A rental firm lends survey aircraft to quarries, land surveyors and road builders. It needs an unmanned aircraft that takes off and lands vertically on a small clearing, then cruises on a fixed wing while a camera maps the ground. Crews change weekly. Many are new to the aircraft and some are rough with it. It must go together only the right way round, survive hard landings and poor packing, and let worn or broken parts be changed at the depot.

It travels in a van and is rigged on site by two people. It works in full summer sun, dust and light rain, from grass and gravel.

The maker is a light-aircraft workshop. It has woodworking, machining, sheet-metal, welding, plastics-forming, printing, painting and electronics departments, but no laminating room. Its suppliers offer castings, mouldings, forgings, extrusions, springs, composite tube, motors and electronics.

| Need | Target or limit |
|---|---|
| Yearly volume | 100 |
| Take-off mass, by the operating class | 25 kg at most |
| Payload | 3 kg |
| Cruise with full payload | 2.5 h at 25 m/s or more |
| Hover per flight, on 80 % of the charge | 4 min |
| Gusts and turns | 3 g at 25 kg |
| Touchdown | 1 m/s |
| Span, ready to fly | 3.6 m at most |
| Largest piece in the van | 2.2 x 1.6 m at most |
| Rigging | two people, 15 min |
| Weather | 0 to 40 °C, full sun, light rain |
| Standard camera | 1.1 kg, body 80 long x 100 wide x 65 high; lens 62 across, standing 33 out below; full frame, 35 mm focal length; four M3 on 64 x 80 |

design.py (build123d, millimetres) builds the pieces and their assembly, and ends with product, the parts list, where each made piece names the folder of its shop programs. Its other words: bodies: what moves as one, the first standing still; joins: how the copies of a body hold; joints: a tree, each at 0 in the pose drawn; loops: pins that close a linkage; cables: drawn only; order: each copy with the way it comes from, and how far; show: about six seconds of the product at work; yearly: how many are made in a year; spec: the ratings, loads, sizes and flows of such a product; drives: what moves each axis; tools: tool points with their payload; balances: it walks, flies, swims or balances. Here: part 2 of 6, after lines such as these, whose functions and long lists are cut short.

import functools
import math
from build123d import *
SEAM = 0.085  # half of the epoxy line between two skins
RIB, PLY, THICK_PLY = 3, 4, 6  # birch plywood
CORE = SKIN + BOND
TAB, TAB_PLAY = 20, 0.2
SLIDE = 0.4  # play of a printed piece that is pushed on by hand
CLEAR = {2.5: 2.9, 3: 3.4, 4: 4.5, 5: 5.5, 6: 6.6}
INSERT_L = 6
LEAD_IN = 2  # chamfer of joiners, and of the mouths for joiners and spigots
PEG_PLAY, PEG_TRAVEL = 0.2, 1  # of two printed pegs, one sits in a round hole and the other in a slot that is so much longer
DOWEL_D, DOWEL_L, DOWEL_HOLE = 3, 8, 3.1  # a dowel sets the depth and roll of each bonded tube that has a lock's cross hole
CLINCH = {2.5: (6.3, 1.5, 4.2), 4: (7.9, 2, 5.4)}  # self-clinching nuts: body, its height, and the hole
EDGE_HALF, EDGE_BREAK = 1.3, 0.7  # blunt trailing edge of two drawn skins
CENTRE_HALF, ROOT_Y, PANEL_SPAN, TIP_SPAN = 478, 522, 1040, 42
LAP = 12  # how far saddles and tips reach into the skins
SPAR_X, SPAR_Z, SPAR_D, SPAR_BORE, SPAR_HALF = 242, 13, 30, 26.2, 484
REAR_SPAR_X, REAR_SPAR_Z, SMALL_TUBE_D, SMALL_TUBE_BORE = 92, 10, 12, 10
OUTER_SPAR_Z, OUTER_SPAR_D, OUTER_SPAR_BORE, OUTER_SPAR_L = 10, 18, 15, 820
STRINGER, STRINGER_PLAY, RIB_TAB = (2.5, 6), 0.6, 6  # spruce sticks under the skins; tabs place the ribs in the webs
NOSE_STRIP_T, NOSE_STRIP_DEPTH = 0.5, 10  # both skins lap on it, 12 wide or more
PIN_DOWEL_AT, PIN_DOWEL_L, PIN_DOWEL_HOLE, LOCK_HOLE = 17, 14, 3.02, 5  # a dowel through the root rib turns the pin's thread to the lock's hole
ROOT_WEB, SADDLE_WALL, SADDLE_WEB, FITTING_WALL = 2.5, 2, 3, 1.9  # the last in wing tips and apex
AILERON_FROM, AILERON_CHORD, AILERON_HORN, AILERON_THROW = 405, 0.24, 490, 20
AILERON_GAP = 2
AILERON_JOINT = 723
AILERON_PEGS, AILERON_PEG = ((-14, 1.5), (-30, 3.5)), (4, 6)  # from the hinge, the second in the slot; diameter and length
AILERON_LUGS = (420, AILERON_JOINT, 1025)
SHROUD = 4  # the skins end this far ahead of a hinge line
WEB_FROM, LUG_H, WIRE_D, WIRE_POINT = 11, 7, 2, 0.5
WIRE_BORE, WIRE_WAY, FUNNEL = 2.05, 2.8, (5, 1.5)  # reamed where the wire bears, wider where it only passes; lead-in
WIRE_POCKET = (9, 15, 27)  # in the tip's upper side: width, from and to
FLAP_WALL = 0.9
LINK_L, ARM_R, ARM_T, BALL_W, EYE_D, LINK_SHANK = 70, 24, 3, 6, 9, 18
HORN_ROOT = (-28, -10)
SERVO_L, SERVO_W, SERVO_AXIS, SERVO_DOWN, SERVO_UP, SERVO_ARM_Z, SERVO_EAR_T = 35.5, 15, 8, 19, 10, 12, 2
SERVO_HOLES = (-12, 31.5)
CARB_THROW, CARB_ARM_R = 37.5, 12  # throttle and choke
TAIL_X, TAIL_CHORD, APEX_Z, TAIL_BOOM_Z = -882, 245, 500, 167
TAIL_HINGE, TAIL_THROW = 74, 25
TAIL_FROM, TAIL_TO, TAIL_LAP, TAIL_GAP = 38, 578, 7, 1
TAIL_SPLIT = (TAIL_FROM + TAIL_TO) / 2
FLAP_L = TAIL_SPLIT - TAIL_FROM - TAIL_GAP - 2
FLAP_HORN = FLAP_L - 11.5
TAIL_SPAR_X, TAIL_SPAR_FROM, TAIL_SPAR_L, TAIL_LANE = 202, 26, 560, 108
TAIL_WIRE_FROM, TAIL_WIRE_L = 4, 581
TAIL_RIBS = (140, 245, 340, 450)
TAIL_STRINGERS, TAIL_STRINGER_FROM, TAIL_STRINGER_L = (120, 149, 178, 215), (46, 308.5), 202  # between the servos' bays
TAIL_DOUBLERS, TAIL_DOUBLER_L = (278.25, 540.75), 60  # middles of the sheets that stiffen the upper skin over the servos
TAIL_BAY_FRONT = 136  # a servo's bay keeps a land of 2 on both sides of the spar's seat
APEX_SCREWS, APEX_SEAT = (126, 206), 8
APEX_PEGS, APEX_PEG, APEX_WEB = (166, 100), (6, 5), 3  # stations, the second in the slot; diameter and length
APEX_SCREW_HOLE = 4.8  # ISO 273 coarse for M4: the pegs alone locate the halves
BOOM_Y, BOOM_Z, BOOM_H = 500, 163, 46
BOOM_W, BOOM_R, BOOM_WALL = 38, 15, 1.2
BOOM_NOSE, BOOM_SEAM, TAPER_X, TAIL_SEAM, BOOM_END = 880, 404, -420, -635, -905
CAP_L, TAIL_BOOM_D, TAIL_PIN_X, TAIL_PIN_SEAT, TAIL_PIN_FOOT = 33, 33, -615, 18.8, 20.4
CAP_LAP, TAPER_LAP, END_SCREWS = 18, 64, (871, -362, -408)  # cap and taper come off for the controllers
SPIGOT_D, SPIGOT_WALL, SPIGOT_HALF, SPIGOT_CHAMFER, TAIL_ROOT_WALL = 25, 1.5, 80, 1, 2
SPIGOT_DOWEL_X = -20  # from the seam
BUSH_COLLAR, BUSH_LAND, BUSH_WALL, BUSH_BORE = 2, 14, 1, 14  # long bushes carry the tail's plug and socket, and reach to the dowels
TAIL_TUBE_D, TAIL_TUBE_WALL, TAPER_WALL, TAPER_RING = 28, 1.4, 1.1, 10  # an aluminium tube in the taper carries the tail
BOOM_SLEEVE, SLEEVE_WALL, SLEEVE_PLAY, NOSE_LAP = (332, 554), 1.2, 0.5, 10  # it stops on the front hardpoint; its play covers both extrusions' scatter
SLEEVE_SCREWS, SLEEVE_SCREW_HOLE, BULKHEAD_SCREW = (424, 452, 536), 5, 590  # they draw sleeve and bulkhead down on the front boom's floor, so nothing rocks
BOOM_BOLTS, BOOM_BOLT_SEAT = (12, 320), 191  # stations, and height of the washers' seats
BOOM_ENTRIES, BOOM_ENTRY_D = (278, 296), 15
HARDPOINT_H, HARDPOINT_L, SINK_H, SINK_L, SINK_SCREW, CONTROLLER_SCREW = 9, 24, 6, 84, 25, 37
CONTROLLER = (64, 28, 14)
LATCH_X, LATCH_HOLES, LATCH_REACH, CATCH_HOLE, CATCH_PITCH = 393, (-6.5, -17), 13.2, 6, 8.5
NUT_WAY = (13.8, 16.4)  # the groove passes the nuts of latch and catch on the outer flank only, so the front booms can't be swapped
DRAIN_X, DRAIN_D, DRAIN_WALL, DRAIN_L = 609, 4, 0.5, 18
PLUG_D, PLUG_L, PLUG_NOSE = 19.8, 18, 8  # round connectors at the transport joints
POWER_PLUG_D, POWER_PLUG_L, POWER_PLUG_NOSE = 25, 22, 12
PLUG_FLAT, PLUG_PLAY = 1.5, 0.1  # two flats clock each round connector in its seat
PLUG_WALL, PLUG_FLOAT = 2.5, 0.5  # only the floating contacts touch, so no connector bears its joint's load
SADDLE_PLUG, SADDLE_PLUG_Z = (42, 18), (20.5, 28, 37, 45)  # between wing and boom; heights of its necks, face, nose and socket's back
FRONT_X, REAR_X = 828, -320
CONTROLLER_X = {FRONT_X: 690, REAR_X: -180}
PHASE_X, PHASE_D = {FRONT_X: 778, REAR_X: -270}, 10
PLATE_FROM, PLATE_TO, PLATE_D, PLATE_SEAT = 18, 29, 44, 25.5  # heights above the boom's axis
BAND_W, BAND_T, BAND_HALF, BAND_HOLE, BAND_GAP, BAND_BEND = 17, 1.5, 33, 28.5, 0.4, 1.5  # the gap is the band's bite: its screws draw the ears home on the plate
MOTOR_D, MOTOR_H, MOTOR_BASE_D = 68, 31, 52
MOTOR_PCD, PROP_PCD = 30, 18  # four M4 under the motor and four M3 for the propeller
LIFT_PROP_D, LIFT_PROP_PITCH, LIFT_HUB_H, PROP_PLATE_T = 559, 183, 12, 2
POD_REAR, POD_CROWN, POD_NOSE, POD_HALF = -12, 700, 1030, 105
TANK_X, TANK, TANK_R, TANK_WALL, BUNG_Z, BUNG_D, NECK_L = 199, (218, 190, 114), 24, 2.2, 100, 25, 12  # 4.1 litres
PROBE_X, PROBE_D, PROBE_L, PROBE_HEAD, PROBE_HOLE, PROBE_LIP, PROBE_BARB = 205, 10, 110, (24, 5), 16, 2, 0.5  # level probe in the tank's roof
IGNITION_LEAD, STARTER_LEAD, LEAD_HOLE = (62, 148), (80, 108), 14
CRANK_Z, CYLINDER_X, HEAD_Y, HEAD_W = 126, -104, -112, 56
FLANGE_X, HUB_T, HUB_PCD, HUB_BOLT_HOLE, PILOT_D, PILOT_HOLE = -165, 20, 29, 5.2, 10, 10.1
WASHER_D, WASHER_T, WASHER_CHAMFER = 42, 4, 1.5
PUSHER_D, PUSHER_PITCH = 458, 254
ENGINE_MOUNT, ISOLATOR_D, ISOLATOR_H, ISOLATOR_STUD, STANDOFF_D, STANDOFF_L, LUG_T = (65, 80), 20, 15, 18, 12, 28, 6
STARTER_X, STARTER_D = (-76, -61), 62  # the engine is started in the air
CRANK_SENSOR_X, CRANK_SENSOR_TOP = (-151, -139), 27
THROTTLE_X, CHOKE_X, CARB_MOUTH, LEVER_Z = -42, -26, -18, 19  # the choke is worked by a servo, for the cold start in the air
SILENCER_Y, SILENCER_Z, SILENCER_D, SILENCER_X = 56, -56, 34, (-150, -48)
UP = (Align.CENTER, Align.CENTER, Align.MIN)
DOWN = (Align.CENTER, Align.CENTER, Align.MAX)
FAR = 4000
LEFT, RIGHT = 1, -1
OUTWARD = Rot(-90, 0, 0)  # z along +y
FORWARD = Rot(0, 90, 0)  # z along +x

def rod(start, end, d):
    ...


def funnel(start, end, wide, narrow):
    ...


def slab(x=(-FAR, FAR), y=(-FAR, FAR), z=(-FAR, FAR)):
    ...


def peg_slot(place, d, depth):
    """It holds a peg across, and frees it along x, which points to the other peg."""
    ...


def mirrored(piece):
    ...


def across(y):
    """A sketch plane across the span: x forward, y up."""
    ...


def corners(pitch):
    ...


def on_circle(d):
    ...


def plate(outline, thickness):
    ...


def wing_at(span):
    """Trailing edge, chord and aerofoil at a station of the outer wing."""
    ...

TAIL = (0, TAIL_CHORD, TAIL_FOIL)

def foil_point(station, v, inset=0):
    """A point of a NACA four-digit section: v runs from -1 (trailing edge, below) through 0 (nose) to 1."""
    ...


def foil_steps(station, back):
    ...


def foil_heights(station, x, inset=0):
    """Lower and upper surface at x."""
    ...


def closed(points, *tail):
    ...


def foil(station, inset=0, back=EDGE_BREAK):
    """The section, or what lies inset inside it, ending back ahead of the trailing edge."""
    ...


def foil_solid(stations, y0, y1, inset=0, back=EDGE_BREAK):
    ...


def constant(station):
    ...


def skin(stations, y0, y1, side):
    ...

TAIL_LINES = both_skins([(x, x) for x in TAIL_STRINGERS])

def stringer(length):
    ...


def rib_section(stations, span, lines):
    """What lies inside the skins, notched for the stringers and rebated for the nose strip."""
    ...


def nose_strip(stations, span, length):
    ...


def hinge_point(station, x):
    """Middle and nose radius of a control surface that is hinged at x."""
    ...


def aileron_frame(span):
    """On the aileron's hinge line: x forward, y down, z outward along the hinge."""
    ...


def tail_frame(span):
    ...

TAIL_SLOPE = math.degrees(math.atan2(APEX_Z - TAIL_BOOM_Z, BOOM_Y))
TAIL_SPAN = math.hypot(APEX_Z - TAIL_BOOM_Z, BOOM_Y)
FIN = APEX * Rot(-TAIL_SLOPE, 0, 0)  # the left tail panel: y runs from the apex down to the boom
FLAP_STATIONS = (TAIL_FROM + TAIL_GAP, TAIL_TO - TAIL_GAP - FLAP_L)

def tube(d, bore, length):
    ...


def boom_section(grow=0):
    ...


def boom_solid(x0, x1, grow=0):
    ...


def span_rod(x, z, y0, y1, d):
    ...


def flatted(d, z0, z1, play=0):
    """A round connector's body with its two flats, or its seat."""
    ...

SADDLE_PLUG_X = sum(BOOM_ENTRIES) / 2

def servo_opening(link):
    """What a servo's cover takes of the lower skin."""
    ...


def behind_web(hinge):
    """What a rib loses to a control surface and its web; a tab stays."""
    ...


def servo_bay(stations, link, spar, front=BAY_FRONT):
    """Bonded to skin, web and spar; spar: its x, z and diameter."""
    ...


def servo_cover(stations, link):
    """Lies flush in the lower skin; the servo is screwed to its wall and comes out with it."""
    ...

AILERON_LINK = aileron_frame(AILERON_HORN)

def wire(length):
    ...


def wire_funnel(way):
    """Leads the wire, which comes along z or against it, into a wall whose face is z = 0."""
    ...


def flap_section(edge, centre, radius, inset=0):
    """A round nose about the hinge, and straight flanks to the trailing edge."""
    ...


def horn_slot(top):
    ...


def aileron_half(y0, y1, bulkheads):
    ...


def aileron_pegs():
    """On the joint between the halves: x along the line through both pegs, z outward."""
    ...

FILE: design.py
@functools.cache
def make_aileron_inner_left():
    (near, far), (d, length) = aileron_pegs(), AILERON_PEG
    with BuildPart() as half:
        add(aileron_half(AILERON_FROM + AILERON_GAP, AILERON_JOINT, (AILERON_LUGS[0], AILERON_HORN + 3, 600, AILERON_JOINT - 3)))
        add(AILERON_LINK * horn_slot(-2), mode=Mode.SUBTRACT)
        add(near * rod((0, 0, 2), (0, 0, -2 * length), d + PEG_PLAY), mode=Mode.SUBTRACT)
        add(peg_slot(far, d, 2 * length), mode=Mode.SUBTRACT)
    return half.part


@functools.cache
def make_aileron_outer_left():
    d, length = AILERON_PEG
    with BuildPart() as half:
        add(aileron_half(AILERON_JOINT + SEAM, PANEL_SPAN - AILERON_GAP, (AILERON_JOINT + 3, 875, AILERON_LUGS[2])))
        add([place * rod((0, 0, 2), (0, 0, -length), d) for place in aileron_pegs()])
    return half.part


def make_aileron_inner_right():
    return mirrored(make_aileron_inner_left())


def make_aileron_outer_right():
    return mirrored(make_aileron_outer_left())


def tip_section(angle, inset=0):
    """The tip closes in a quarter ellipse, its nose drawn back more than its trailing edge."""
    edge, _, _ = station = wing_at(PANEL_SPAN)
    full = math.cos(math.radians(angle))
    points = []
    for v in foil_steps(station, 30 if inset else EDGE_BREAK):
        point, mean = foil_point(station, v, inset), (foil_point(station, v).Y + foil_point(station, -v).Y) / 2
        points.append(Vector(edge + 6 * (1 - full) + (point.X - edge) * (0.72 + 0.28 * full), mean + (point.Y - mean) * full + 5 * (1 - full)))
    return across(PANEL_SPAN + (TIP_SPAN - 2 * inset) * math.sin(math.radians(angle))) * closed(points)


@functools.cache
def make_wing_tip_left():
    web = aileron_frame(PANEL_SPAN)
    with BuildPart() as tip:
        loft([tip_section(angle) for angle in (0, 14, 28, 42, 56, 68, 78)])
        add(foil_solid(constant(wing_at(PANEL_SPAN)), PANEL_SPAN - LAP, PANEL_SPAN + 0.5, CORE, 20) & (web * slab(x=(WEB_FROM + RIB + 5, FAR))))
        with BuildPart(mode=Mode.SUBTRACT):
            loft([across(PANEL_SPAN - LAP - 1) * foil(wing_at(PANEL_SPAN), FITTING_WALL, 30), *(tip_section(angle, FITTING_WALL) for angle in (0, 28, 46, 62))], ruled=True)
            add(web * slab(x=(WEB_FROM + RIB + 7, FAR)), mode=Mode.INTERSECT)
            add(slab(x=(SPAR_X - OUTER_SPAR_D / 2 - 2, SPAR_X + OUTER_SPAR_D / 2 + 2), y=(0, PANEL_SPAN + 3)), mode=Mode.SUBTRACT)
        add(span_rod(SPAR_X, OUTER_SPAR_Z, PANEL_SPAN - LAP - 1, PANEL_SPAN + 0.5, OUTER_SPAR_D + 0.2), mode=Mode.SUBTRACT)
        add(web * rod((0, 0, -1), (0, 0, TIP_SPAN + 1), WIRE_D + 0.3), mode=Mode.SUBTRACT)
        add(web * slab((-WIRE_POCKET[0] / 2, WIRE_POCKET[0] / 2), (-20, 2.5), WIRE_POCKET[1:]), mode=Mode.SUBTRACT)  # pliers reach the hinge wire here
    return tip.part


def make_wing_tip_right():
    return mirrored(make_wing_tip_left())


# ---------------------------------------------------------------- tail

def tail_solid(y0, y1, inset=0, back=EDGE_BREAK):
    return foil_solid(constant(TAIL), y0, y1, inset, back)


TAIL_LINKS = [tail_frame(start + FLAP_HORN) for start in FLAP_STATIONS]


@functools.cache
def tail_skin(side):
    with BuildPart() as part:
        add(skin(constant(TAIL), TAIL_FROM + 2 * SEAM, TAIL_TO - 2 * SEAM, side))
        add(slab(x=(TAIL_HINGE + SHROUD, FAR)), mode=Mode.INTERSECT)
        if side < 0:
            for link in TAIL_LINKS:
                extrude(servo_opening(link), 50, both=True, mode=Mode.SUBTRACT)
    return part.part


def make_tail_skin_upper():
    return tail_skin(1)


def make_tail_skin_lower_left():
    return tail_skin(-1)


def make_tail_skin_lower_right():
    return mirrored(tail_skin(-1))


def make_tail_rib():
    with BuildSketch() as outline:
        add(rib_section(constant(TAIL), 0, TAIL_LINES))
        add(behind_web(Vector(TAIL_HINGE, 0)), mode=Mode.SUBTRACT)
        with Locations((TAIL_SPAR_X, 0)):
            Circle(SMALL_TUBE_D / 2 + 0.1, mode=Mode.SUBTRACT)
        with Locations((TAIL_LANE, 0)):
            SlotOverall(16, 9, mode=Mode.SUBTRACT)
        with Locations(*[(sum(TAIL_STRINGERS[k:k + 2]) / 2, 0) for k in (0, 1)]):
            SlotOverall(18, 12, mode=Mode.SUBTRACT)
    return plate(outline.sketch, RIB)


def make_tail_stringer():
    return stringer(TAIL_STRINGER_L)


TAIL_STRIP_L = TAIL_TO - TAIL_FROM - 2 * TAIL_LAP - 2


def make_tail_nose_strip():
    return nose_strip(constant(TAIL), 0, TAIL_STRIP_L)


def make_tail_doubler():
    """Stiffens the upper skin over a servo, where the stringers stop."""
    half = TAIL_DOUBLER_L / 2
    with BuildPart() as doubler:
        add(tail_solid(-half, half, CORE, 20) & slab((TAIL_HINGE + WEB_FROM + RIB + 1, TAIL_CHORD - NOSE_STRIP_DEPTH - 2), z=(0, FAR)))
        add(tail_solid(-half - 1, half + 1, CORE + NOSE_STRIP_T, 20), mode=Mode.SUBTRACT)
    return doubler.part


@functools.cache
def make_tail_servo_bay_left():
    return servo_bay(constant(TAIL), TAIL_LINKS[0], (TAIL_SPAR_X, 0, SMALL_TUBE_D), TAIL_BAY_FRONT)


@functools.cache
def make_tail_servo_cover_left():
    return servo_cover(constant(TAIL), TAIL_LINKS[0])


def make_tail_servo_bay_right():
    return mirrored(make_tail_servo_bay_left())


def make_tail_servo_cover_right():
    return mirrored(make_tail_servo_cover_left())


def make_tail_web():
    with BuildSketch() as outline:
        Rectangle(TAIL_TO - TAIL_FROM - 2 * TAIL_LAP - 0.4, 2 * foil_heights(TAIL, TAIL_HINGE + WEB_FROM, CORE)[1])
        Rectangle(RIB + TAB_PLAY, LUG_H + TAB_PLAY, mode=Mode.SUBTRACT)
        with Locations(*[(span + RIB / 2 - TAIL_SPLIT, 0) for span in TAIL_RIBS]):
            Rectangle(RIB + TAB_PLAY, RIB_TAB + TAB_PLAY, mode=Mode.SUBTRACT)
    return plate(outline.sketch, RIB)


def make_tail_spar():
    return tube(SMALL_TUBE_D, SMALL_TUBE_BORE, TAIL_SPAR_L)


def make_tail_wire():
    return wire(TAIL_WIRE_L)


def make_ruddervator():
    """z runs along the hinge. The horn's slot goes through, so one piece serves both panels."""
    section = lambda inset: Face(flap_section(-TAIL_HINGE, Vector(0, 0), hinge_point(TAIL, TAIL_HINGE)[1], inset))
    cells = ((4, FLAP_L / 2 - 2), (FLAP_L / 2 + 2, FLAP_HORN - 3))
    with BuildPart() as flap:
        extrude(section(0), FLAP_L, dir=(0, 0, 1))
        for z0, z1 in cells:
            extrude(Plane.XY.offset(z0) * section(FLAP_WALL), z1 - z0, dir=(0, 0, 1), mode=Mode.SUBTRACT)
            add(rod((0, 0, (z0 + z1) / 2), (15, 0, (z0 + z1) / 2), 6), mode=Mode.SUBTRACT)  # the powder runs out here
            add(Pos(0, 0, z1) * wire_funnel(1), mode=Mode.SUBTRACT)
        add(rod((0, 0, cells[0][1]), (0, 0, cells[1][0]), WIRE_WAY), mode=Mode.SUBTRACT)
        with Locations((0, 0, FLAP_L)):
            Hole(WIRE_BORE / 2)
        add(Pos(0, 0, FLAP_HORN) * horn_slot(-20), mode=Mode.SUBTRACT)
    return flap.part


def tail_lap(y0, y1):
    return tail_solid(y0, y1, CORE, 20) & slab(x=(TAIL_HINGE + WEB_FROM, FAR))


@functools.cache
def apex_half():
    """In the left panel's coordinates; its mitre is the aircraft's middle plane."""
    level = Rot(TAIL_SLOPE, 0, 0)
    with BuildPart() as room:
        add(tail_solid(-20, TAIL_FROM + TAIL_LAP + 1, FITTING_WALL, 30))
        add(slab(x=(-FAR, TAIL_HINGE + WEB_FROM + 2)), mode=Mode.SUBTRACT)
        add(level * slab(y=(-50, APEX_WEB)), mode=Mode.SUBTRACT)
        for x in APEX_PEGS:
            add(level * slab((x - APEX_PEG[0], x + APEX_PEG[0]), (-50, APEX_SEAT)), mode=Mode.SUBTRACT)
        add(slab(x=(APEX_SCREWS[0] - 7, APEX_SCREWS[0] + 7), y=(-50, 30)), mode=Mode.SUBTRACT)
        add(slab(x=(TAIL_SPAR_X - 9, APEX_SCREWS[1] + 7)), mode=Mode.SUBTRACT)
    with BuildPart() as half:
        add(tail_solid(-12, TAIL_FROM))
        add(tail_lap(TAIL_FROM - 1, TAIL_FROM + TAIL_LAP))
        add(level * slab(y=(-50, 0)), mode=Mode.SUBTRACT)
        add(room.part, mode=Mode.SUBTRACT)
        add(tail_solid(-20, TAIL_FROM - 2, 1.6, 18) & slab(x=(0, TAIL_HINGE - 5)), mode=Mode.SUBTRACT)
        add(span_rod(TAIL_SPAR_X, 0, TAIL_SPAR_FROM - SEAM, 60, SMALL_TUBE_D + 0.2), mode=Mode.SUBTRACT)
        add(span_rod(TAIL_HINGE, 0, -20, 60, WIRE_BORE), mode=Mode.SUBTRACT)
        add(slab((TAIL_HINGE - 7, TAIL_HINGE + 6), (-20, 16), (-4.5, 4.5)), mode=Mode.SUBTRACT)  # pliers reach the hinge wire here
    return half.part


def make_apex_left():
    level, (middle, rear), (d, length) = Rot(TAIL_SLOPE, 0, 0), APEX_PEGS, APEX_PEG
    with BuildPart() as half:
        add(apex_half())
        for x in APEX_SCREWS:
            add(level * span_rod(x, 0, -1, INSERT_L + 2.5, 5), mode=Mode.SUBTRACT)
        add(level * span_rod(middle, 0, -1, length + 1, d + PEG_PLAY), mode=Mode.SUBTRACT)
        add(peg_slot(level * Pos(rear, 0, 0) * OUTWARD, d, length + 1), mode=Mode.SUBTRACT)
    return half.part


def make_apex_right():
    level, (d, length) = Rot(-TAIL_SLOPE, 0, 0), APEX_PEG
    with BuildPart() as half:
        add(apex_half().mirror(Plane.XZ))
        for x in APEX_SCREWS:
            add(level * span_rod(x, 0, 1, -40, APEX_SCREW_HOLE), mode=Mode.SUBTRACT)
            add(level * span_rod(x, 0, -APEX_SEAT, -40, 8.5), mode=Mode.SUBTRACT)
        for x in APEX_PEGS:
            add(level * span_rod(x, 0, -1, length, d))
    return half.part


def spigot_dowel_hole():
    """From below, through the tail root, the spigot and the plug's bush."""
    return rod((SPIGOT_DOWEL_X, 0, 0), (SPIGOT_DOWEL_X, 0, -TAIL_BOOM_D), DOWEL_HOLE)


def boom_end(front, inset=0):
    """The tail root's round body, or what lies inset inside it."""
    rear, r = BOOM_END - TAIL_SEAM + 2 * inset, TAIL_BOOM_D / 2 - inset
    with BuildPart() as body:
        with BuildSketch(Plane.XZ):
            with BuildLine():
                Polyline((rear, 0), (front, 0), (front, r), (rear + 130, r))
                Bezier((rear + 130, r), (rear + 50, r), (rear, 0.75 * r), (rear, 0))
            make_face()
        revolve(axis=Axis.X)
    return body.part


@functools.cache
def make_tail_root_left():
    """The end of the boom, with the stub of the tail panel; the origin lies on the boom's axis at the seam."""
    fin = Pos(-TAIL_SEAM, -BOOM_Y, -TAIL_BOOM_Z) * FIN
    with BuildPart() as root:
        add(boom_end(0))
        add(fin * tail_solid(TAIL_TO, TAIL_SPAN))
        add(fin * tail_lap(TAIL_TO - TAIL_LAP, TAIL_TO + 1))
        add(rod((1, 0, 0), (-SPIGOT_HALF, 0, 0), SPIGOT_D + 0.2), mode=Mode.SUBTRACT)
        add(rod((0, 0, 0), (-SPIGOT_HALF - 4, 0, 0), SPIGOT_D - 1), mode=Mode.SUBTRACT)
        add(boom_end(-SPIGOT_HALF - 3, TAIL_ROOT_WALL), mode=Mode.SUBTRACT)
        add(spigot_dowel_hole(), mode=Mode.SUBTRACT)
        add(fin * (tail_solid(TAIL_TO - TAIL_LAP - 1, TAIL_SPAN - TAIL_BOOM_D / 2 - 1, FITTING_WALL, 30) & slab(x=(TAIL_HINGE + WEB_FROM + 2, TAIL_SPAR_X - 9))), mode=Mode.SUBTRACT)
        add(fin * span_rod(TAIL_SPAR_X, 0, 500, TAIL_SPAR_FROM + TAIL_SPAR_L + SEAM, SMALL_TUBE_D + 0.2), mode=Mode.SUBTRACT)
        add(fin * span_rod(TAIL_HINGE, 0, 500, TAIL_WIRE_FROM + TAIL_WIRE_L + SEAM, WIRE_BORE), mode=Mode.SUBTRACT)
        add(fin * slab((TAIL_LANE - 9, TAIL_LANE + 52), (500, TAIL_SPAN), (-5.5, 5.5)), mode=Mode.SUBTRACT)
    return root.part


def make_tail_root_right():
    return mirrored(make_tail_root_left())


def make_tail_spigot():
    with BuildPart() as spigot:
        add(rod((-SPIGOT_HALF, 0, 0), (SPIGOT_HALF, 0, 0), SPIGOT_D))
        chamfer(spigot.faces().sort_by(Axis.X)[-1].edges(), SPIGOT_CHAMFER)
        add(rod((-SPIGOT_HALF, 0, 0), (SPIGOT_HALF, 0, 0), SPIGOT_D - 2 * SPIGOT_WALL), mode=Mode.SUBTRACT)
        with Locations((TAIL_PIN_X - TAIL_SEAM, 0, 0)):
            Cylinder(CLEAR[4] / 2, 2 * SPIGOT_D, mode=Mode.SUBTRACT)
        add(spigot_dowel_hole(), mode=Mode.SUBTRACT)
    return spigot.part


def make_plug_bush():
    """Lines the spigot, and seats the tail's plug on a shoulder."""
    d, shoulder, rear = SPIGOT_D - 2 * SPIGOT_WALL - 0.2, SPIGOT_HALF - PLUG_L, SPIGOT_DOWEL_X - BUSH_LAND / 2
    with BuildPart() as bush:
        add(rod((rear, 0, 0), (SPIGOT_HALF, 0, 0), d))
        add(rod((rear, 0, 0), (shoulder - 2, 0, 0), d - 2 * BUSH_WALL), mode=Mode.SUBTRACT)
        add(rod((rear, 0, 0), (SPIGOT_HALF, 0, 0), BUSH_BORE), mode=Mode.SUBTRACT)
        add(FORWARD * flatted(PLUG_D, shoulder, SPIGOT_HALF, PLUG_PLAY), mode=Mode.SUBTRACT)
        with Locations((TAIL_PIN_X - TAIL_SEAM, 0, 0)):
            Hole(LOCK_HOLE / 2)
        add(spigot_dowel_hole(), mode=Mode.SUBTRACT)
    return bush.part


# ---------------------------------------------------------------- servos and links

def make_servo():
    """Flat digital servo; its ears lie on z = 0 and its output is the z axis."""
    middle = SERVO_L / 2 - SERVO_AXIS
    with BuildPart() as case:
        with BuildSketch(Plane.XY.offset(-SERVO_DOWN)):
            with Locations((middle, 0)):
                RectangleRounded(SERVO_L, SERVO_W, 1.5)
        extrude(amount=SERVO_DOWN + SERVO_UP)
        with BuildSketch():
            with Locations((middle, 0)):
                RectangleRounded(SERVO_L + 15, SERVO_W - 2, 2)
            with Locations(*[(x, 0) for x in SERVO_HOLES]):
                Circle(CLEAR[2.5] / 2, mode=Mode.SUBTRACT)
        extrude(amount=SERVO_EAR_T)
        with Locations((0, 0, SERVO_UP)):
            Cylinder(6, 1, align=UP)
        with Locations((0, 0, SERVO_UP + 1)):
            Hole(3, 8)
    return case.part


def arm_outline(reach):
    with BuildSketch() as outline:
        Circle(5.5)
        with Locations((0, reach)):
            Circle(4)
        Polygon((5, 0), (3.8, reach), (-3.8, reach), (-5, 0), align=None)
        with Locations((0, reach)):
            Circle(1.5, mode=Mode.SUBTRACT)  # M3
    return outline.sketch


def servo_arm(reach):
    """The output shaft with its clamped arm, on a 25-tooth spline."""
    with BuildPart() as arm:
        extrude(arm_outline(reach), ARM_T)
        with Locations((0, 0, -9)):
            Cylinder(2.95, 9, align=UP)
        with Locations((0, 0, ARM_T)):
            Cylinder(2.8, 1.2, align=UP)
    return arm.part


def make_servo_arm():
    return servo_arm(ARM_R)


def make_short_servo_arm():
    return servo_arm(CARB_ARM_R)


def make_horn():
    with BuildSketch() as outline:
        Polygon((HORN_ROOT[0], -1.9), (HORN_ROOT[1], -1.9), (HORN_ROOT[1], 10), (2.8, ARM_R - 3.5), (-2.4, ARM_R + 3.8), (HORN_ROOT[0], 9), align=None)
        with Locations((0, ARM_R)):
            Circle(4.6)
            Circle(1.5, mode=Mode.SUBTRACT)  # M3
    return plate(outline.sketch, ARM_T)


def make_ball_link():
    with BuildPart() as link:
        Cylinder(EYE_D / 2, 3.6)
        add(rod((3, 0, 0), (7, 0, 0), 3.4))
        add(rod((6, 0, 0), (LINK_SHANK, 0, 0), 5.4))
        add(rod((7, 0, 0), (LINK_SHANK, 0, 0), 3), mode=Mode.SUBTRACT)  # M3
        Sphere(3.03, mode=Mode.SUBTRACT)
    return link.part


def make_link_ball():
    with BuildPart() as ball:
        Sphere(3)
        Cylinder(2.2, BALL_W)
        Cylinder(1.55, BALL_W, mode=Mode.SUBTRACT)
    return ball.part


PUSHROD_L = 50


def make_pushrod():
    with BuildPart() as pushrod:
        Cylinder(1.5, PUSHROD_L, align=DOWN)
    return pushrod.part


# ---------------------------------------------------------------- booms

def boom_holes(front):
    """Station, the wall that is drilled, and the diameter."""
    motor = FRONT_X if front else REAR_X
    holes = [(motor, 1, SPRING_PIN_D + 0.3), (PHASE_X[motor], 1, PHASE_D)]
    holes += [(CONTROLLER_X[motor] + end * SINK_SCREW, -1, CLEAR[3]) for end in (-1, 1)]
    holes += [(x, -1, CLEAR[3]) for x in (END_SCREWS[:1] if front else END_SCREWS[1:])]
    if front:
        return holes + [(DRAIN_X, -1, DRAIN_D + 0.1), (BULKHEAD_SCREW, -1, CLEAR[3])] + [(x, -1, SLEEVE_SCREW_HOLE) for x in SLEEVE_SCREWS]
    return holes + [(x, 1, CLEAR[6]) for x in BOOM_BOLTS] + [(x, 1, BOOM_ENTRY_D) for x in BOOM_ENTRIES]


def latch_holes(front):
    """Station, height and diameter in the outer wall."""
    if front:
        return [(LATCH_X + LATCH_REACH + CATCH_HOLE, end * CATCH_PITCH / 2, CLEAR[2.5]) for end in (-1, 1)]
    return [(LATCH_X + x, 0, CLINCH[2.5][2]) for x in LATCH_HOLES]


def boom_ends(front):
    return (BOOM_SEAM, BOOM_NOSE) if front else (TAPER_X, BOOM_SEAM)


def boom_tube(front, side):
    x0, x1 = boom_ends(front)
    with BuildPart() as boom:
        with BuildSketch(Plane.YZ.offset(x0)):
            add(boom_section())
            add(boom_section(-BOOM_WALL), mode=Mode.SUBTRACT)
        extrude(amount=x1 - x0)
        for x, wall, d in boom_holes(front):
            with Locations((x, 0, 0)):
                Cylinder(d / 2, BOOM_H, align=UP if wall > 0 else DOWN, mode=Mode.SUBTRACT)
        for x, z, d in latch_holes(front):
            add(span_rod(x, z, 0, side * BOOM_W, d), mode=Mode.SUBTRACT)
    return boom.part


def make_main_boom_left():
    return boom_tube(False, LEFT)


def make_main_boom_right():
    return boom_tube(False, RIGHT)


def make_front_boom_left():
    return boom_tube(True, LEFT)


def make_front_boom_right():
    return boom_tube(True, RIGHT)


def d_section(height):
    """The extruded bar that lies in the boom's floor or roof; its back is y = 0."""
    with BuildSketch() as section:
        RectangleRounded(BOOM_W - 2 * BOOM_WALL - 0.2, BOOM_H, BOOM_R - BOOM_WALL, align=(Align.CENTER, Align.MIN))
        Rectangle(BOOM_W, 2 * height, mode=Mode.INTERSECT)
        fillet(section.vertices().group_by(Axis.Y)[-1], 0.6)
    return section.sketch


def d_bar(length, height, holes, thread):
    with BuildPart() as bar:
        extrude(Plane.YZ * d_section(height), length / 2, both=True)
        with Locations(*[(x, 0, height) for x in holes]):
            Hole(thread / 2)
    return bar.part


SINK_HOLES = (-CONTROLLER_SCREW, -SINK_SCREW, SINK_SCREW, CONTROLLER_SCREW)


def make_boom_hardpoint():
    return d_bar(HARDPOINT_L, HARDPOINT_H, [0], 6)


def make_controller_sink():
    """Leads a controller's heat into the boom."""
    return d_bar(SINK_L, SINK_H, SINK_HOLES, 3)


def make_controller():
    length, width, height = CONTROLLER
    with BuildPart() as case:
        Box(length, width, height, align=UP)
        fillet(case.edges().filter_by(Axis.X).group_by(Axis.Z)[-1], 2)
        with BuildSketch():
            RectangleRounded(SINK_L, 12, 3)
            with Locations((-CONTROLLER_SCREW, 0), (CONTROLLER_SCREW, 0)):
                Circle(CLEAR[3] / 2, mode=Mode.SUBTRACT)
        extrude(amount=2)
        with Locations((0, 0, height)):
            with GridLocations(0, 4, 1, 5):
                Box(length - 12, 1.5, 3, mode=Mode.SUBTRACT)
    return case.part


def sleeve_section(inset=0):
    """The sleeve's outline with its groove, or what lies inset inside it."""
    floor, half = NUT_WAY[0] - inset, NUT_WAY[1] / 2 + inset
    with BuildSketch() as section:
        add(boom_section(-BOOM_WALL - SLEEVE_PLAY - inset))
        with Locations((floor, 0)):
            Rectangle(BOOM_W, 2 * half, align=(Align.MIN, Align.CENTER), mode=Mode.SUBTRACT)
        fillet([v for v in section.vertices() if v.X > floor - 0.01 and abs(abs(v.Y) - half) < 0.01], 0.5)
    return section.sketch


def make_boom_sleeve():
    """Extruded, and bonded into the main boom, lying on its floor; the front boom slides over it. It is turned over for the right side."""
    x0, x1 = BOOM_SLEEVE
    with BuildPart() as sleeve:
        with BuildSketch(Plane.YZ.offset(x0)):
            add(sleeve_section())
            add(sleeve_section(SLEEVE_WALL), mode=Mode.SUBTRACT)
        extrude(amount=x1 - x0)
        with Locations(*[(x, 0, 0) for x in SLEEVE_SCREWS]):
            Hole(CLINCH[4][2] / 2)
    return sleeve.part


HOLDER_L, LEAD_BORE = POWER_PLUG_L + 2, 18  # what holds either half of the boom's connector

BOOM_PLUG_X, SLEEVE_FLOOR = BOOM_SLEEVE[1] + HOLDER_L, BOOM_WALL + SLEEVE_PLAY - BOOM_H / 2


def make_sleeve_nose():
    """Leads the front boom onto the sleeve and carries the socket; it stays clear of the boom's wall."""
    way_y, way_h = NUT_WAY
    with BuildPart() as nose:
        add(boom_solid(0, HOLDER_L, -BOOM_WALL - SLEEVE_PLAY - 0.15))
        chamfer(nose.faces().sort_by(Axis.X)[-1].edges(), LEAD_IN)
        add(slab(y=(way_y, FAR), z=(-way_h / 2, way_h / 2)), mode=Mode.SUBTRACT)
        extrude(Plane.YZ * sleeve_section(SLEEVE_WALL + 0.1), -NOSE_LAP)
        with BuildSketch(Plane.YZ.offset(-NOSE_LAP)):
            add(sleeve_section(SLEEVE_WALL + 1.4))
            Circle(POWER_PLUG_D / 2 + 1.6, mode=Mode.SUBTRACT)
            Rectangle(BOOM_W, POWER_PLUG_D - 2, mode=Mode.SUBTRACT)
        extrude(amount=NOSE_LAP + HOLDER_L - 4, mode=Mode.SUBTRACT)
        add(FORWARD * flatted(POWER_PLUG_D, HOLDER_L - POWER_PLUG_L, HOLDER_L, PLUG_PLAY), mode=Mode.SUBTRACT)
        add(rod((-NOSE_LAP, 0, 0), (HOLDER_L, 0, 0), LEAD_BORE), mode=Mode.SUBTRACT)
    return nose.part


def make_boom_bulkhead():
    """Carries the plug. It slides into the front boom dry, and one screw sets its depth."""
    x = BULKHEAD_SCREW - BOOM_PLUG_X
    with BuildPart() as bulkhead:
        add(boom_solid(0, HOLDER_L, -BOOM_WALL - SLEEVE_PLAY))
        with BuildSketch(Plane.YZ.offset(3)):
            add(boom_section(-BOOM_WALL - SLEEVE_PLAY - 1.5))
            Circle(POWER_PLUG_D / 2 + 1.6, mode=Mode.SUBTRACT)
            Rectangle(9, BOOM_H, align=(Align.CENTER, Align.MAX), mode=Mode.SUBTRACT)  # a rib for the insert
        extrude(amount=HOLDER_L, mode=Mode.SUBTRACT)
        add(FORWARD * flatted(POWER_PLUG_D, 0, POWER_PLUG_L, PLUG_PLAY), mode=Mode.SUBTRACT)
        add(rod((0, 0, 0), (HOLDER_L, 0, 0), LEAD_BORE), mode=Mode.SUBTRACT)
        add(rod((x, 0, SLEEVE_FLOOR), (x, 0, SLEEVE_FLOOR + INSERT_L + 1.5), 4), mode=Mode.SUBTRACT)
    return bulkhead.part


def cap_section(angle, inset=0):
    full = math.cos(math.radians(angle))
    width, height = (BOOM_W - 2 * inset) * full, (BOOM_H - 2 * inset) * full
    with BuildSketch(Plane.YZ.offset((CAP_L - inset) * math.sin(math.radians(angle)))) as section:
        RectangleRounded(width, height, (BOOM_R - inset + 3 * (1 - full)) * full)
    return section.sketch


END_FLOOR = BOOM_WALL + SLIDE / 2 - BOOM_H / 2


def end_boss(x, d, height):
    """Stands on the floor of a cap or taper, for an insert."""
    return rod((x, 0, END_FLOOR + height[0]), (x, 0, END_FLOOR + height[1]), d)


def make_boom_cap():
    with BuildPart() as cap:
        loft([cap_section(angle) for angle in (0, 14, 28, 42, 56, 70, 84)])
        add(boom_solid(-CAP_LAP, 0, -BOOM_WALL - SLIDE / 2))
        add(boom_solid(-CAP_LAP, 0, -3), mode=Mode.SUBTRACT)
        loft([cap_section(angle, 3) for angle in (0, 25, 50, 75)], mode=Mode.SUBTRACT)
        add(end_boss(END_SCREWS[0] - BOOM_NOSE, 9, (1, 8)))
        add(end_boss(END_SCREWS[0] - BOOM_NOSE, 4, (-1, 9)), mode=Mode.SUBTRACT)
    return cap.part


def taper_section(x, inset=0):
    part = (x - TAPER_X) / (TAIL_SEAM - TAPER_X)
    mix = lambda a, b: a + (b - a) * part
    with BuildSketch(Plane.YZ.offset(x)) as section:
        with Locations((0, mix(0, TAIL_BOOM_Z - BOOM_Z))):
            RectangleRounded(mix(BOOM_W, TAIL_BOOM_D) - 2 * inset, mix(BOOM_H, TAIL_BOOM_D) - 2 * inset, mix(BOOM_R, TAIL_BOOM_D / 2 - 0.2) - inset)
    return section.sketch


TAIL_TUBE_X = (TAIL_SEAM + LEAD_IN, TAPER_X + TAPER_LAP)
TAIL_TUBE_BORE = TAIL_TUBE_D - 2 * TAIL_TUBE_WALL
TUBE_DOWEL_X, TAIL_PLUG_X = END_SCREWS[1], TAIL_SEAM + SPIGOT_HALF


def tube_dowel_hole(z=0):
    """From above, through the taper's front ring, the tail tube and the socket's bush."""
    return rod((TUBE_DOWEL_X, 0, z), (TUBE_DOWEL_X, 0, z + BOOM_H), DOWEL_HOLE)


def make_boom_taper():
    z, (x0, x1), half = TAIL_BOOM_Z - BOOM_Z, TAIL_TUBE_X, TAPER_RING / 2
    with BuildPart() as taper:
        loft([taper_section(TAPER_X), taper_section(TAIL_SEAM)])
        add(boom_solid(TAPER_X, x1, -BOOM_WALL - SLIDE / 2))
        add(rod((TAIL_PIN_X, 0, z - TAIL_PIN_FOOT), (TAIL_PIN_X, 0, z + TAIL_PIN_SEAT), 10))
        add(boom_solid(END_SCREWS[2] + half, END_SCREWS[1] - half, -BOOM_WALL - SLIDE / 2 - TAPER_WALL), mode=Mode.SUBTRACT)  # a solid ring stays at each screw
        loft([taper_section(TAPER_X - 3, TAPER_WALL), taper_section(TAIL_PIN_X + 20, TAPER_WALL)], mode=Mode.SUBTRACT)
        add(rod((x0, 0, z), (x1, 0, z), TAIL_TUBE_D + 0.2), mode=Mode.SUBTRACT)
        add(funnel((TAIL_SEAM, 0, z), (x0, 0, z), TAIL_TUBE_BORE + 2 * LEAD_IN, TAIL_TUBE_BORE + 0.2), mode=Mode.SUBTRACT)
        with Locations((TAIL_PIN_X, 0, z + TAIL_PIN_SEAT)):
            Hole(CLEAR[4] / 2, TAIL_PIN_SEAT)
        add(rod((TAIL_PIN_X, 0, z), (TAIL_PIN_X, 0, z - TAIL_PIN_FOOT), 5), mode=Mode.SUBTRACT)
        for x in END_SCREWS[1:]:
            add(end_boss(x, 4, (-1, 8)), mode=Mode.SUBTRACT)
        add(tube_dowel_hole(z), mode=Mode.SUBTRACT)
    return taper.part


def make_tail_tube():
    """Takes the tail's spigot, and its load forward into the main boom."""
    x0, x1 = TAIL_TUBE_X
    with BuildPart() as part:
        with BuildSketch(Plane.YZ.offset(x0)):
            Circle(TAIL_TUBE_D / 2)
            Circle(TAIL_TUBE_BORE / 2, mode=Mode.SUBTRACT)
        extrude(amount=x1 - x0)
        with Locations((TAIL_PIN_X, 0, 0)):
            Cylinder(CLEAR[4] / 2, 2 * TAIL_TUBE_D, mode=Mode.SUBTRACT)
        add(tube_dowel_hole(), mode=Mode.SUBTRACT)
    return part.part


def make_socket_bush():
    """Goes into the tail tube from the front, so it never passes the spigot's seat; only its collar is bonded."""
    x0, x1, r = TAIL_PLUG_X, TAIL_TUBE_X[1], TAIL_TUBE_BORE / 2 - 0.1
    seat, land, waist, bore = x0 + PLUG_L + 2, x1 - BUSH_LAND, r - 0.5, BUSH_BORE / 2
    with BuildPart() as bush:
        with BuildSketch(Plane.XZ):
            Polygon((x0, bore), (x0, r), (seat + 2, r), (seat + 2, waist), (land - 2, waist), (land - 2, r), (x1, r), (x1, TAIL_TUBE_D / 2), (x1 + BUSH_COLLAR, TAIL_TUBE_D / 2),
                    (x1 + BUSH_COLLAR, LEAD_BORE / 2), (land, LEAD_BORE / 2), (land, waist - BUSH_WALL), (seat, waist - BUSH_WALL), (seat, bore), align=None)
        revolve(axis=Axis.X)
        add(Pos(x0, 0, 0) * FORWARD * flatted(PLUG_D, 0, PLUG_L, PLUG_PLAY), mode=Mode.SUBTRACT)
        add(tube_dowel_hole(), mode=Mode.SUBTRACT)
    return bush.part


def make_drain_tube():
    return tube(DRAIN_D, DRAIN_D - 2 * DRAIN_WALL, DRAIN_L)


def make_latch_base():
    with BuildPart() as base:
        with BuildSketch():
            with Locations((-9, 0)):
                RectangleRounded(24, 7.4, 2)
            with Locations(*[(x, 0) for x in LATCH_HOLES]):
                Circle(1.35, mode=Mode.SUBTRACT)
        extrude(amount=0.8)
        Box(4.4, 7.4, 7.2, align=UP)
        add(span_rod(0, 5, -5.2, 5.2, 2))
    return base.part


def make_latch_lever():
    """The lever with its wire bail, shut past dead centre; a screwdriver reaches the base's screws through it."""
    with BuildPart() as lever:
        with BuildSketch(Plane.XZ):
            Polygon((-25, 8), (-18, 6), (-5, 2), (3.5, 2), (3.5, 8.8), (-25, 8.8), align=None)
        extrude(amount=4.7, both=True)
        add(slab(y=(-3.9, 3.9), z=(0, 8)), mode=Mode.SUBTRACT)
        with Locations(*[(x, 0, 9) for x in LATCH_HOLES]):
            Hole(2.8)
        add(span_rod(0, 5, -6, 6, 2.1), mode=Mode.SUBTRACT)
        with BuildSketch(Plane.XY.offset(2.7)):
            with Locations((LATCH_REACH / 2 - 1.6, 0)):
                RectangleRounded(LATCH_REACH + 6.8, 15, 2.8)
                RectangleRounded(LATCH_REACH + 3.2, 11.4, 1, mode=Mode.SUBTRACT)
            with Locations((-5, 0)):
                Rectangle(6, 7.8, mode=Mode.SUBTRACT)
        extrude(amount=1.8)
    return lever.part


def make_catch_plate():
    with BuildPart() as catch:
        with BuildSketch():
            with Locations((4.4, 0)):
                RectangleRounded(10.4, 15, 1.2)
            with Locations((CATCH_HOLE, -CATCH_PITCH / 2), (CATCH_HOLE, CATCH_PITCH / 2)):
                Circle(1.35, mode=Mode.SUBTRACT)
        extrude(amount=0.8)
        with BuildSketch(Plane.XZ):
            Polygon((-0.8, 0), (0, 0), (0, 4.8), (1.6, 6), (1.1, 6.6), (-0.8, 5.2), align=None)
        extrude(amount=3.7, both=True)
    return catch.part


def round_plug(d, length, nose):
    r = d / 2 - PLUG_WALL - PLUG_FLOAT
    with BuildPart() as plug:
        add(flatted(d, 0, length))
        Cylinder(r, nose, align=DOWN)
        chamfer(plug.faces().sort_by(Axis.Z)[0].edges(), 0.8)
        with Locations((r, 0, 0)):
            Box(3, 2 + 2 * PLUG_FLOAT, nose, align=DOWN, mode=Mode.SUBTRACT)  # keyway
    return plug.part


def round_socket(d, length, nose):
    r = d / 2 - PLUG_WALL
    with BuildPart() as socket:
        add(flatted(d, -length, 0))
        Hole(r, nose)
        with Locations((r, 0, -1)):
            Box(3, 2, nose - 1, align=DOWN)  # key
    return socket.part


def make_plug():
    return round_plug(PLUG_D, PLUG_L, PLUG_NOSE)


def make_socket():
    return round_socket(PLUG_D, PLUG_L, PLUG_NOSE)


def make_power_plug():
    return round_plug(POWER_PLUG_D, POWER_PLUG_L, POWER_PLUG_NOSE)


def make_power_socket():
    return round_socket(POWER_PLUG_D, POWER_PLUG_L, POWER_PLUG_NOSE)


def make_saddle_plug():
    """Sits on the boom's roof; its two necks line the holes, so no lead touches the metal. The origin lies on the boom's axis."""
    neck, face, nose, _ = SADDLE_PLUG_Z
    with BuildPart() as plug:
        with BuildSketch(Plane.XY.offset(face)):
            RectangleRounded(*SADDLE_PLUG, 2)
        extrude(amount=neck - face)
        add(boom_solid(-50, 50, 0.1), mode=Mode.SUBTRACT)
        for x in BOOM_ENTRIES:
            add(rod((x - SADDLE_PLUG_X, 0, neck), (x - SADDLE_PLUG_X, 0, face), BOOM_ENTRY_D - 0.2))
        with BuildSketch(Plane.XY.offset(face)):
            RectangleRounded(*(size - 2 * (PLUG_WALL + PLUG_FLOAT) for size in SADDLE_PLUG), 2)
        extrude(amount=nose - face)
        chamfer(plug.faces().sort_by(Axis.Z)[-1].edges(), 1.2)
    return plug.part


def make_saddle_socket():
    _, face, nose, back = SADDLE_PLUG_Z
    with BuildPart() as socket:
        with BuildSketch(Plane.XY.offset(face)):
            RectangleRounded(*SADDLE_PLUG, 2)
        extrude(amount=back - face)
        with BuildSketch(Plane.XY.offset(face)):
            RectangleRounded(*(size - 2 * PLUG_WALL for size in SADDLE_PLUG), 2)
        extrude(amount=nose - face, mode=Mode.SUBTRACT)
    return socket.part


def grommet(hole, bore, panel, lip):
    with BuildPart() as ring:
        with Locations((0, 0, lip / 2), (0, 0, -panel - lip / 2)):
            Cylinder(hole / 2 + lip, lip)
        fillet(ring.edges(), 0.4 * lip)
        Cylinder(hole / 2, panel, align=DOWN)
        with Locations((0, 0, lip)):
            Hole(bore / 2)
        fillet(ring.edges().filter_by(GeomType.CIRCLE).filter_by(lambda edge: abs(edge.radius - bore / 2) < 0.01), 0.2 * lip)
    return ring.part


def make_boom_grommet():
    return grommet(PHASE_D, 7, 1.5, 2)


def make_probe_grommet():
    """A top hat with a small barb. It goes into the tank's roof first, and the probe spreads it."""
    with BuildPart() as hat:
        Cylinder(PROBE_HOLE / 2 + PROBE_LIP, PROBE_LIP, align=UP)
        Cylinder(PROBE_HOLE / 2, TANK_WALL, align=DOWN)
        add(funnel((0, 0, -TANK_WALL), (0, 0, -TANK_WALL - 4), PROBE_HOLE + 2 * PROBE_BARB, PROBE_HOLE - 2))
        with Locations((0, 0, PROBE_LIP)):
            Hole((PROBE_D - 1) / 2)
    return hat.part


def make_firewall_grommet():
    return grommet(LEAD_HOLE, 11.5, THICK_PLY, 1.2)


# ---------------------------------------------------------------- lift rotors

def motor_plate_outline():
    with BuildSketch() as outline:
        Circle(PLATE_D / 2)
        RectangleRounded(BAND_W + 1, 2 * BAND_HALF + 1, 4)
        fillet([v for v in outline.vertices() if abs(math.hypot(v.X, v.Y) - PLATE_D / 2) < 0.01 and abs(v.Y) > 1], 4.5)
    return outline.sketch


SPRING_PIN_D, SPRING_PIN_L, MOTOR_CBORE = 4, 10, 8.5


def make_motor_plate():
    """The origin lies on the boom's axis."""
    with BuildPart() as saddle:
        extrude(Plane.XY.offset(PLATE_FROM) * motor_plate_outline(), PLATE_TO - PLATE_FROM)
        add(boom_solid(-50, 50), mode=Mode.SUBTRACT)
        with Locations(*[(x, y, PLATE_TO) for x, y in on_circle(MOTOR_PCD)]):
            Hole(CLEAR[4] / 2)
        with Locations(*[(x, y, PLATE_SEAT) for x, y in on_circle(MOTOR_PCD)]):
            Cylinder(MOTOR_CBORE / 2, 10, align=DOWN, mode=Mode.SUBTRACT)
        with Locations((0, -BAND_HOLE, PLATE_TO), (0, BAND_HOLE, PLATE_TO)):
            Hole(1.5)  # M3
        with Locations((0, 0, PLATE_TO)):
            Hole(SPRING_PIN_D / 2)
    return saddle.part


def make_motor_band():
    top, half = PLATE_FROM - BAND_GAP, BOOM_W / 2

    def flank(shift):
        y, z = half + shift, top - shift
        with BuildLine() as line:
            Polyline((-BAND_HALF, z), (-y, z), (-y, -BOOM_H / 2 - shift), (y, -BOOM_H / 2 - shift), (y, z), (BAND_HALF, z))
            fillet(line.vertices().group_by(Axis.Y)[0], BOOM_R + shift)
            fillet([v for v in line.vertices() if abs(abs(v.X) - y) < 0.01 and abs(v.Y - z) < 0.01], BAND_BEND + BAND_T - shift)
        return line.edges()

    with BuildPart() as band:
        with BuildSketch(Plane.YZ):
            with BuildLine():
                add([*flank(0), *flank(BAND_T)])
                for y in (-BAND_HALF, BAND_HALF):
                    Line((y, top), (y, top - BAND_T))
            make_face()
        extrude(amount=BAND_W / 2, both=True)
        with Locations((0, -BAND_HOLE, top), (0, BAND_HOLE, top)):
            Hole(CLEAR[3] / 2)
    return band.part


MOTOR_BEARINGS = (2, 19)


def make_motor_base():
    with BuildPart() as base:
        with BuildSketch(Plane.XZ):
            Polygon((8, 0), (MOTOR_BASE_D / 2 - 3, 0), (MOTOR_BASE_D / 2, 3), (MOTOR_BASE_D / 2, 6), (12, 6), (12, 25), (8, 25), align=None)
        revolve(axis=Axis.Z)
        with Locations(*[(x, y, 6) for x, y in on_circle(MOTOR_PCD)]):
            Hole(2)  # M4
        with Locations((0, 0, 6)):
            with PolarLocations(20, 4, 90):
                Hole(3)
    return base.part


def make_motor_stator():
    with BuildPart() as stator:
        with BuildSketch(Plane.XY.offset(9)):
            Circle(31)
            Circle(12, mode=Mode.SUBTRACT)
            with PolarLocations(27, 24):
                Rectangle(12, 1.6, mode=Mode.SUBTRACT)
        extrude(amount=15)
    return stator.part


def bearing(bore, d, width):
    with BuildPart() as ring:
        Cylinder(d / 2, width, align=UP)
        Cylinder(bore / 2, width, align=UP, mode=Mode.SUBTRACT)
    return ring.part


def make_motor_bearing():
    return bearing(8, 16, 5)  # 688


def make_motor_bell():
    r = MOTOR_D / 2
    with BuildPart() as bell:
        with BuildSketch(Plane.XZ):
            Polygon((0, 1), (3.98, 1), (3.98, 24), (5, 24), (5, 26), (28, 26), (31.5, 24.5), (31.5, 6.5), (r, 6.5), (r, 26.5), (r - 4, MOTOR_H - 1),
                    (14, MOTOR_H - 1), (14, MOTOR_H), (2, MOTOR_H), (2, MOTOR_H + 5), (0, MOTOR_H + 5), align=None)
        revolve(axis=Axis.Z)
        with BuildSketch(Plane.XY.offset(26)):
            with PolarLocations(22, 6):
                SlotOverall(16, 9, rotation=90)
        extrude(amount=5, mode=Mode.SUBTRACT)
        with Locations(*[(x, y, MOTOR_H) for x, y in on_circle(PROP_PCD)]):
            Hole(1.5, 5)  # M3
    return bell.part


def blade_section(radius, chord, thick, angle, shaped):
    """A section across a blade along x, egg-shaped and cambered as far as shaped says. Its nose looks toward +y where x is positive."""
    hand = -1 if radius < 0 else 1

    def point(k):
        c, s = math.cos(k * math.pi / 8), math.sin(k * math.pi / 8)
        return Vector(chord / 2 * c, thick / 2 * s * (1 + 0.4 * shaped * hand * c) + 0.3 * shaped * thick * (s * s - 0.5)).rotate(Axis.Z, hand * angle)

    steps = [0.2, *range(1, 16), 15.8]
    curve = Edge.make_spline([point(k) for k in steps], parameters=steps)
    return Plane.YZ.offset(radius) * Face(Wire([curve, Edge.make_line(curve @ 1, curve @ 0)]))


def blade_angle(pitch, radius):
    return math.degrees(math.atan(pitch / (2 * math.pi * radius)))


LIFT_BLADE = ((45, 33, 6.5), (75, 47, 6), (110, 52, 5), (150, 48, 4.2), (190, 41, 3.4), (230, 32, 2.6), (260, 23, 2), (LIFT_PROP_D / 2, 11, 1.4))  # radius, chord, thickness


@functools.cache
def make_lift_propeller_ccw():
    with BuildPart() as blade:
        loft([blade_section(11, 16, 8, 8, 0)] + [blade_section(r, chord, thick, min(blade_angle(LIFT_PROP_PITCH, r), 18), 1) for r, chord, thick in LIFT_BLADE])
    with BuildPart() as propeller:
        Cylinder(15, LIFT_HUB_H)
        with PolarLocations(0, 2):
            add(blade.part)
        Hole(2.02)
        with Locations(*on_circle(PROP_PCD)):
            Hole(1.6)
    return propeller.part


def make_lift_propeller_cw():
    return mirrored(make_lift_propeller_ccw())


def make_propeller_plate():
    with BuildSketch() as outline:
        Circle(14)
        with Locations(*on_circle(PROP_PCD)):
            Circle(CLEAR[3] / 2, mode=Mode.SUBTRACT)
    return plate(outline.sketch, PROP_PLATE_T)


# ---------------------------------------------------------------- engine and pusher

LUG_X = POD_REAR - ISOLATOR_H - STANDOFF_L
CRANK_BEARINGS = (-150, -132)


@functools.cache
def make_engine():
    """Crankcase and finned cylinder; the origin lies on the crank's axis."""
    with BuildPart() as engine:
        with BuildSketch(Plane.XZ):
            Polygon((LUG_X, 0), (LUG_X, 24), (CYLINDER_X + 28, 24), (CYLINDER_X + 24, 31), (CYLINDER_X - 22, 31), (CYLINDER_X - 28, 23), (-151, 19.5),
                    (-151, 16), (CYLINDER_X - 18, 16), (CYLINDER_X - 18, 27), (CYLINDER_X + 18, 27), (CYLINDER_X + 18, 0), align=None)
        revolve(axis=Axis.X)
        with BuildSketch(Plane.YZ.offset(LUG_X - LUG_T)):
            for y, z in corners(ENGINE_MOUNT)[:2]:
                SlotCenterPoint((0, 0), (y, z), 14)
            with Locations(*corners(ENGINE_MOUNT)):
                Circle(CLEAR[6] / 2, mode=Mode.SUBTRACT)
        extrude(amount=LUG_T)
        add(span_rod(CYLINDER_X, 0, -28, HEAD_Y + 4, 42))
        for k in range(10):
            with BuildSketch(across(-46 - 5.6 * k)):
                with Locations((CYLINDER_X, 0)):
                    RectangleRounded(HEAD_W, HEAD_W, 9)
            extrude(amount=1.8)
        with BuildSketch(across(HEAD_Y + 9)):
            with Locations((CYLINDER_X, 0)):
                RectangleRounded(HEAD_W, HEAD_W, 9)
        extrude(amount=9)
        with BuildSketch(across(HEAD_Y + 3)):
            with Locations((CYLINDER_X, 0)):
                RectangleRounded(HEAD_W - 8, HEAD_W - 8, 6)
                Circle(10, mode=Mode.SUBTRACT)
        extrude(amount=3, mode=Mode.SUBTRACT)
        for x, z in corners((36, 36)):
            add(span_rod(CYLINDER_X + x, z, HEAD_Y + 8, HEAD_Y, 7), mode=Mode.SUBTRACT)
        add(slab((CYLINDER_X - 17, CYLINDER_X + 17), (-72, -48), (-32, -15)))  # exhaust port
    return engine.part


def make_starter():
    """It sits on the rear cover, round the intake, and turns the crank by its pin; turned by the crank, it generates."""
    x0, x1 = STARTER_X
    with BuildPart() as starter:
        with BuildSketch(Plane.YZ.offset(x0)):
            Circle(STARTER_D / 2)
            Circle(24, mode=Mode.SUBTRACT)
            with PolarLocations(STARTER_D / 2, 12, 15):
                Circle(2, mode=Mode.SUBTRACT)
        extrude(amount=x1 - x0)
    return starter.part


def make_crank_sensor():
    """On the crankcase's nose; it reads a pole ring in the propeller's flange."""
    with BuildPart() as sensor:
        add(slab(CRANK_SENSOR_X, (-6, 6), (10, CRANK_SENSOR_TOP)))
        fillet(sensor.edges().filter_by(Axis.X).group_by(Axis.Z)[-1], 2)
        add(make_engine(), mode=Mode.SUBTRACT)
        add(rod((CRANK_SENSOR_X[0], 0, 0), (CRANK_SENSOR_X[1], 0, 0), 36), mode=Mode.SUBTRACT)
    return sensor.part


def make_crank_bearing():
    return bearing(15, 32, 9)  # 6002


def make_crankshaft():
    with BuildPart() as crank:
        with BuildSketch(Plane.XZ):
            Polygon((CYLINDER_X - 5, 0), (CYLINDER_X - 5, 25), (CYLINDER_X - 16, 25), (CYLINDER_X - 16, 7.48), (FLANGE_X + 13, 7.48), (FLANGE_X + 13, 19),
                    (FLANGE_X + 10, WASHER_D / 2), (FLANGE_X, WASHER_D / 2), (FLANGE_X, PILOT_D / 2 - 0.03), (FLANGE_X - 25, PILOT_D / 2 - 0.03), (FLANGE_X - 25, 0), align=None)
        revolve(axis=Axis.X)
        add(rod((CYLINDER_X - 6, 16, 0), (CYLINDER_X + 8, 16, 0), 11))  # crank pin
        for y, z in on_circle(HUB_PCD):
            add(rod((FLANGE_X, y, z), (FLANGE_X + 13, y, z), 5), mode=Mode.SUBTRACT)  # M5
    return crank.part


def make_carburettor():
    with BuildPart() as body:
        add(slab((LUG_X, CARB_MOUTH - 2), (-15, 17), (-15, LEVER_Z - 2)))
        fillet(body.edges().filter_by(Axis.X), 3)
        add(rod((CARB_MOUTH - 2, 0, 0), (CARB_MOUTH, 0, 0), 22))
        add(rod((THROTTLE_X, 10, -14), (THROTTLE_X, 10, -24), 4))  # fuel inlet
        add(rod((LUG_X, 0, 0), (CARB_MOUTH, 0, 0), 16), mode=Mode.SUBTRACT)
        for x in (THROTTLE_X, CHOKE_X):
            add(rod((x, 0, -12), (x, 0, LEVER_Z), 5.1), mode=Mode.SUBTRACT)
    return body.part


def make_butterfly_lever():
    """Throttle and choke are alike."""
    with BuildPart() as lever:
        extrude(arm_outline(CARB_ARM_R), ARM_T)
        Cylinder(2.5, LEVER_Z + 12, align=DOWN)
        with Locations(Location((0, 0, -LEVER_Z), (0, 0, 45))):
            Cylinder(7.7, 1, rotation=(0, 90, 0))
    return lever.part


def make_silencer():
    x0, x1 = SILENCER_X
    with BuildPart() as silencer:
        add(rod((x0 + 14, SILENCER_Y, SILENCER_Z), (x1, SILENCER_Y, SILENCER_Z), SILENCER_D))
        fillet(silencer.edges().filter_by(GeomType.CIRCLE), 4)
        with BuildLine(Plane.YZ.offset(CYLINDER_X)) as path:
            FilletPolyline((-60, -32), (-60, SILENCER_Z - 4), (SILENCER_Y - 8, SILENCER_Z - 4), radius=20)
        with BuildSketch(Plane.XY.offset(-32)):
            with Locations((CYLINDER_X, -60)):
                Circle(9)
        sweep(path=path.wire())
    return silencer.part


def make_silencer_cap():
    """The ribbed outlet."""
    with BuildPart() as cap:
        Cylinder(14, 15, align=UP)
        with Locations((0, 0, 15)):
            Hole(8, 12)
        with PolarLocations(14, 8):
            Box(5, 3, 11, align=UP, mode=Mode.SUBTRACT)
    return cap.part


def make_plug_cap():
    with BuildPart() as cap:
        Cylinder(7, 24, align=UP)
        fillet(cap.faces().sort_by(Axis.Z)[-1].edges(), 3)
        add(rod((0, 0, 16), (18, 0, 16), 9))
    return cap.part


def buffer(d, height, thread, studs, tapped):
    """A rubber cylinder between two steel plates; studs below and above, or a tapped hole above."""
    with BuildPart() as mount:
        Cylinder(d / 2, height, align=UP)
        Cylinder(thread / 2, studs[0], align=DOWN)
        with Locations((0, 0, height)):
            if tapped:
                Hole(thread / 2, tapped)
            else:
                Cylinder(thread / 2, studs[1], align=UP)
    return mount.part


def make_isolator():
    return buffer(ISOLATOR_D, ISOLATOR_H, 6, (ISOLATOR_STUD, ISOLATOR_STUD), 0)


def make_engine_standoff():
    with BuildPart() as standoff:
        Cylinder(STANDOFF_D / 2, STANDOFF_L, align=UP)
        chamfer(standoff.edges().filter_by(GeomType.CIRCLE), 0.5)
        Hole(3)  # M6
    return standoff.part


PUSHER_ROOT = ((13, 45, 28, 0, 0), (27, 37, 22, 8, 0.1), (43, 31, 14, 24, 0.5), (62, 31, 10, 30, 1), (85, 37, 8.5, 25, 1))  # radius, chord, thickness, angle, shape
PUSHER_BLADE = ((110, 41, 7), (135, 41, 6), (160, 38, 5), (185, 33, 4.2), (208, 26, 3.4), (PUSHER_D / 2, 17, 2.8))  # radius, chord, thickness


@functools.cache
def make_pusher():
    """Thrust is toward +z; one loft runs from tip to tip."""
    rows = [*PUSHER_ROOT, *((r, chord, thick, blade_angle(PUSHER_PITCH, r), 1) for r, chord, thick in PUSHER_BLADE)]
    with BuildPart() as pusher:
        loft([blade_section(-r, *row) for r, *row in reversed(rows)] + [blade_section(0, 47, 29, 0, 0)] + [blade_section(*row) for row in rows])
        Box(PUSHER_D + 2, 60, HUB_T, mode=Mode.INTERSECT)
        Hole(PILOT_HOLE / 2)
        with Locations(*on_circle(HUB_PCD)):
            Hole(HUB_BOLT_HOLE / 2)
    return pusher.part


def make_pusher_washer():
    with BuildPart() as washer:
        Cylinder(WASHER_D / 2, WASHER_T, align=UP)
        chamfer(washer.faces().sort_by(Axis.Z)[-1].edges(), WASHER_CHAMFER)
        Hole(PILOT_D / 2 + 0.1)
        with Locations(*on_circle(HUB_PCD)):
            Hole(CLEAR[5] / 2)
    return washer.part
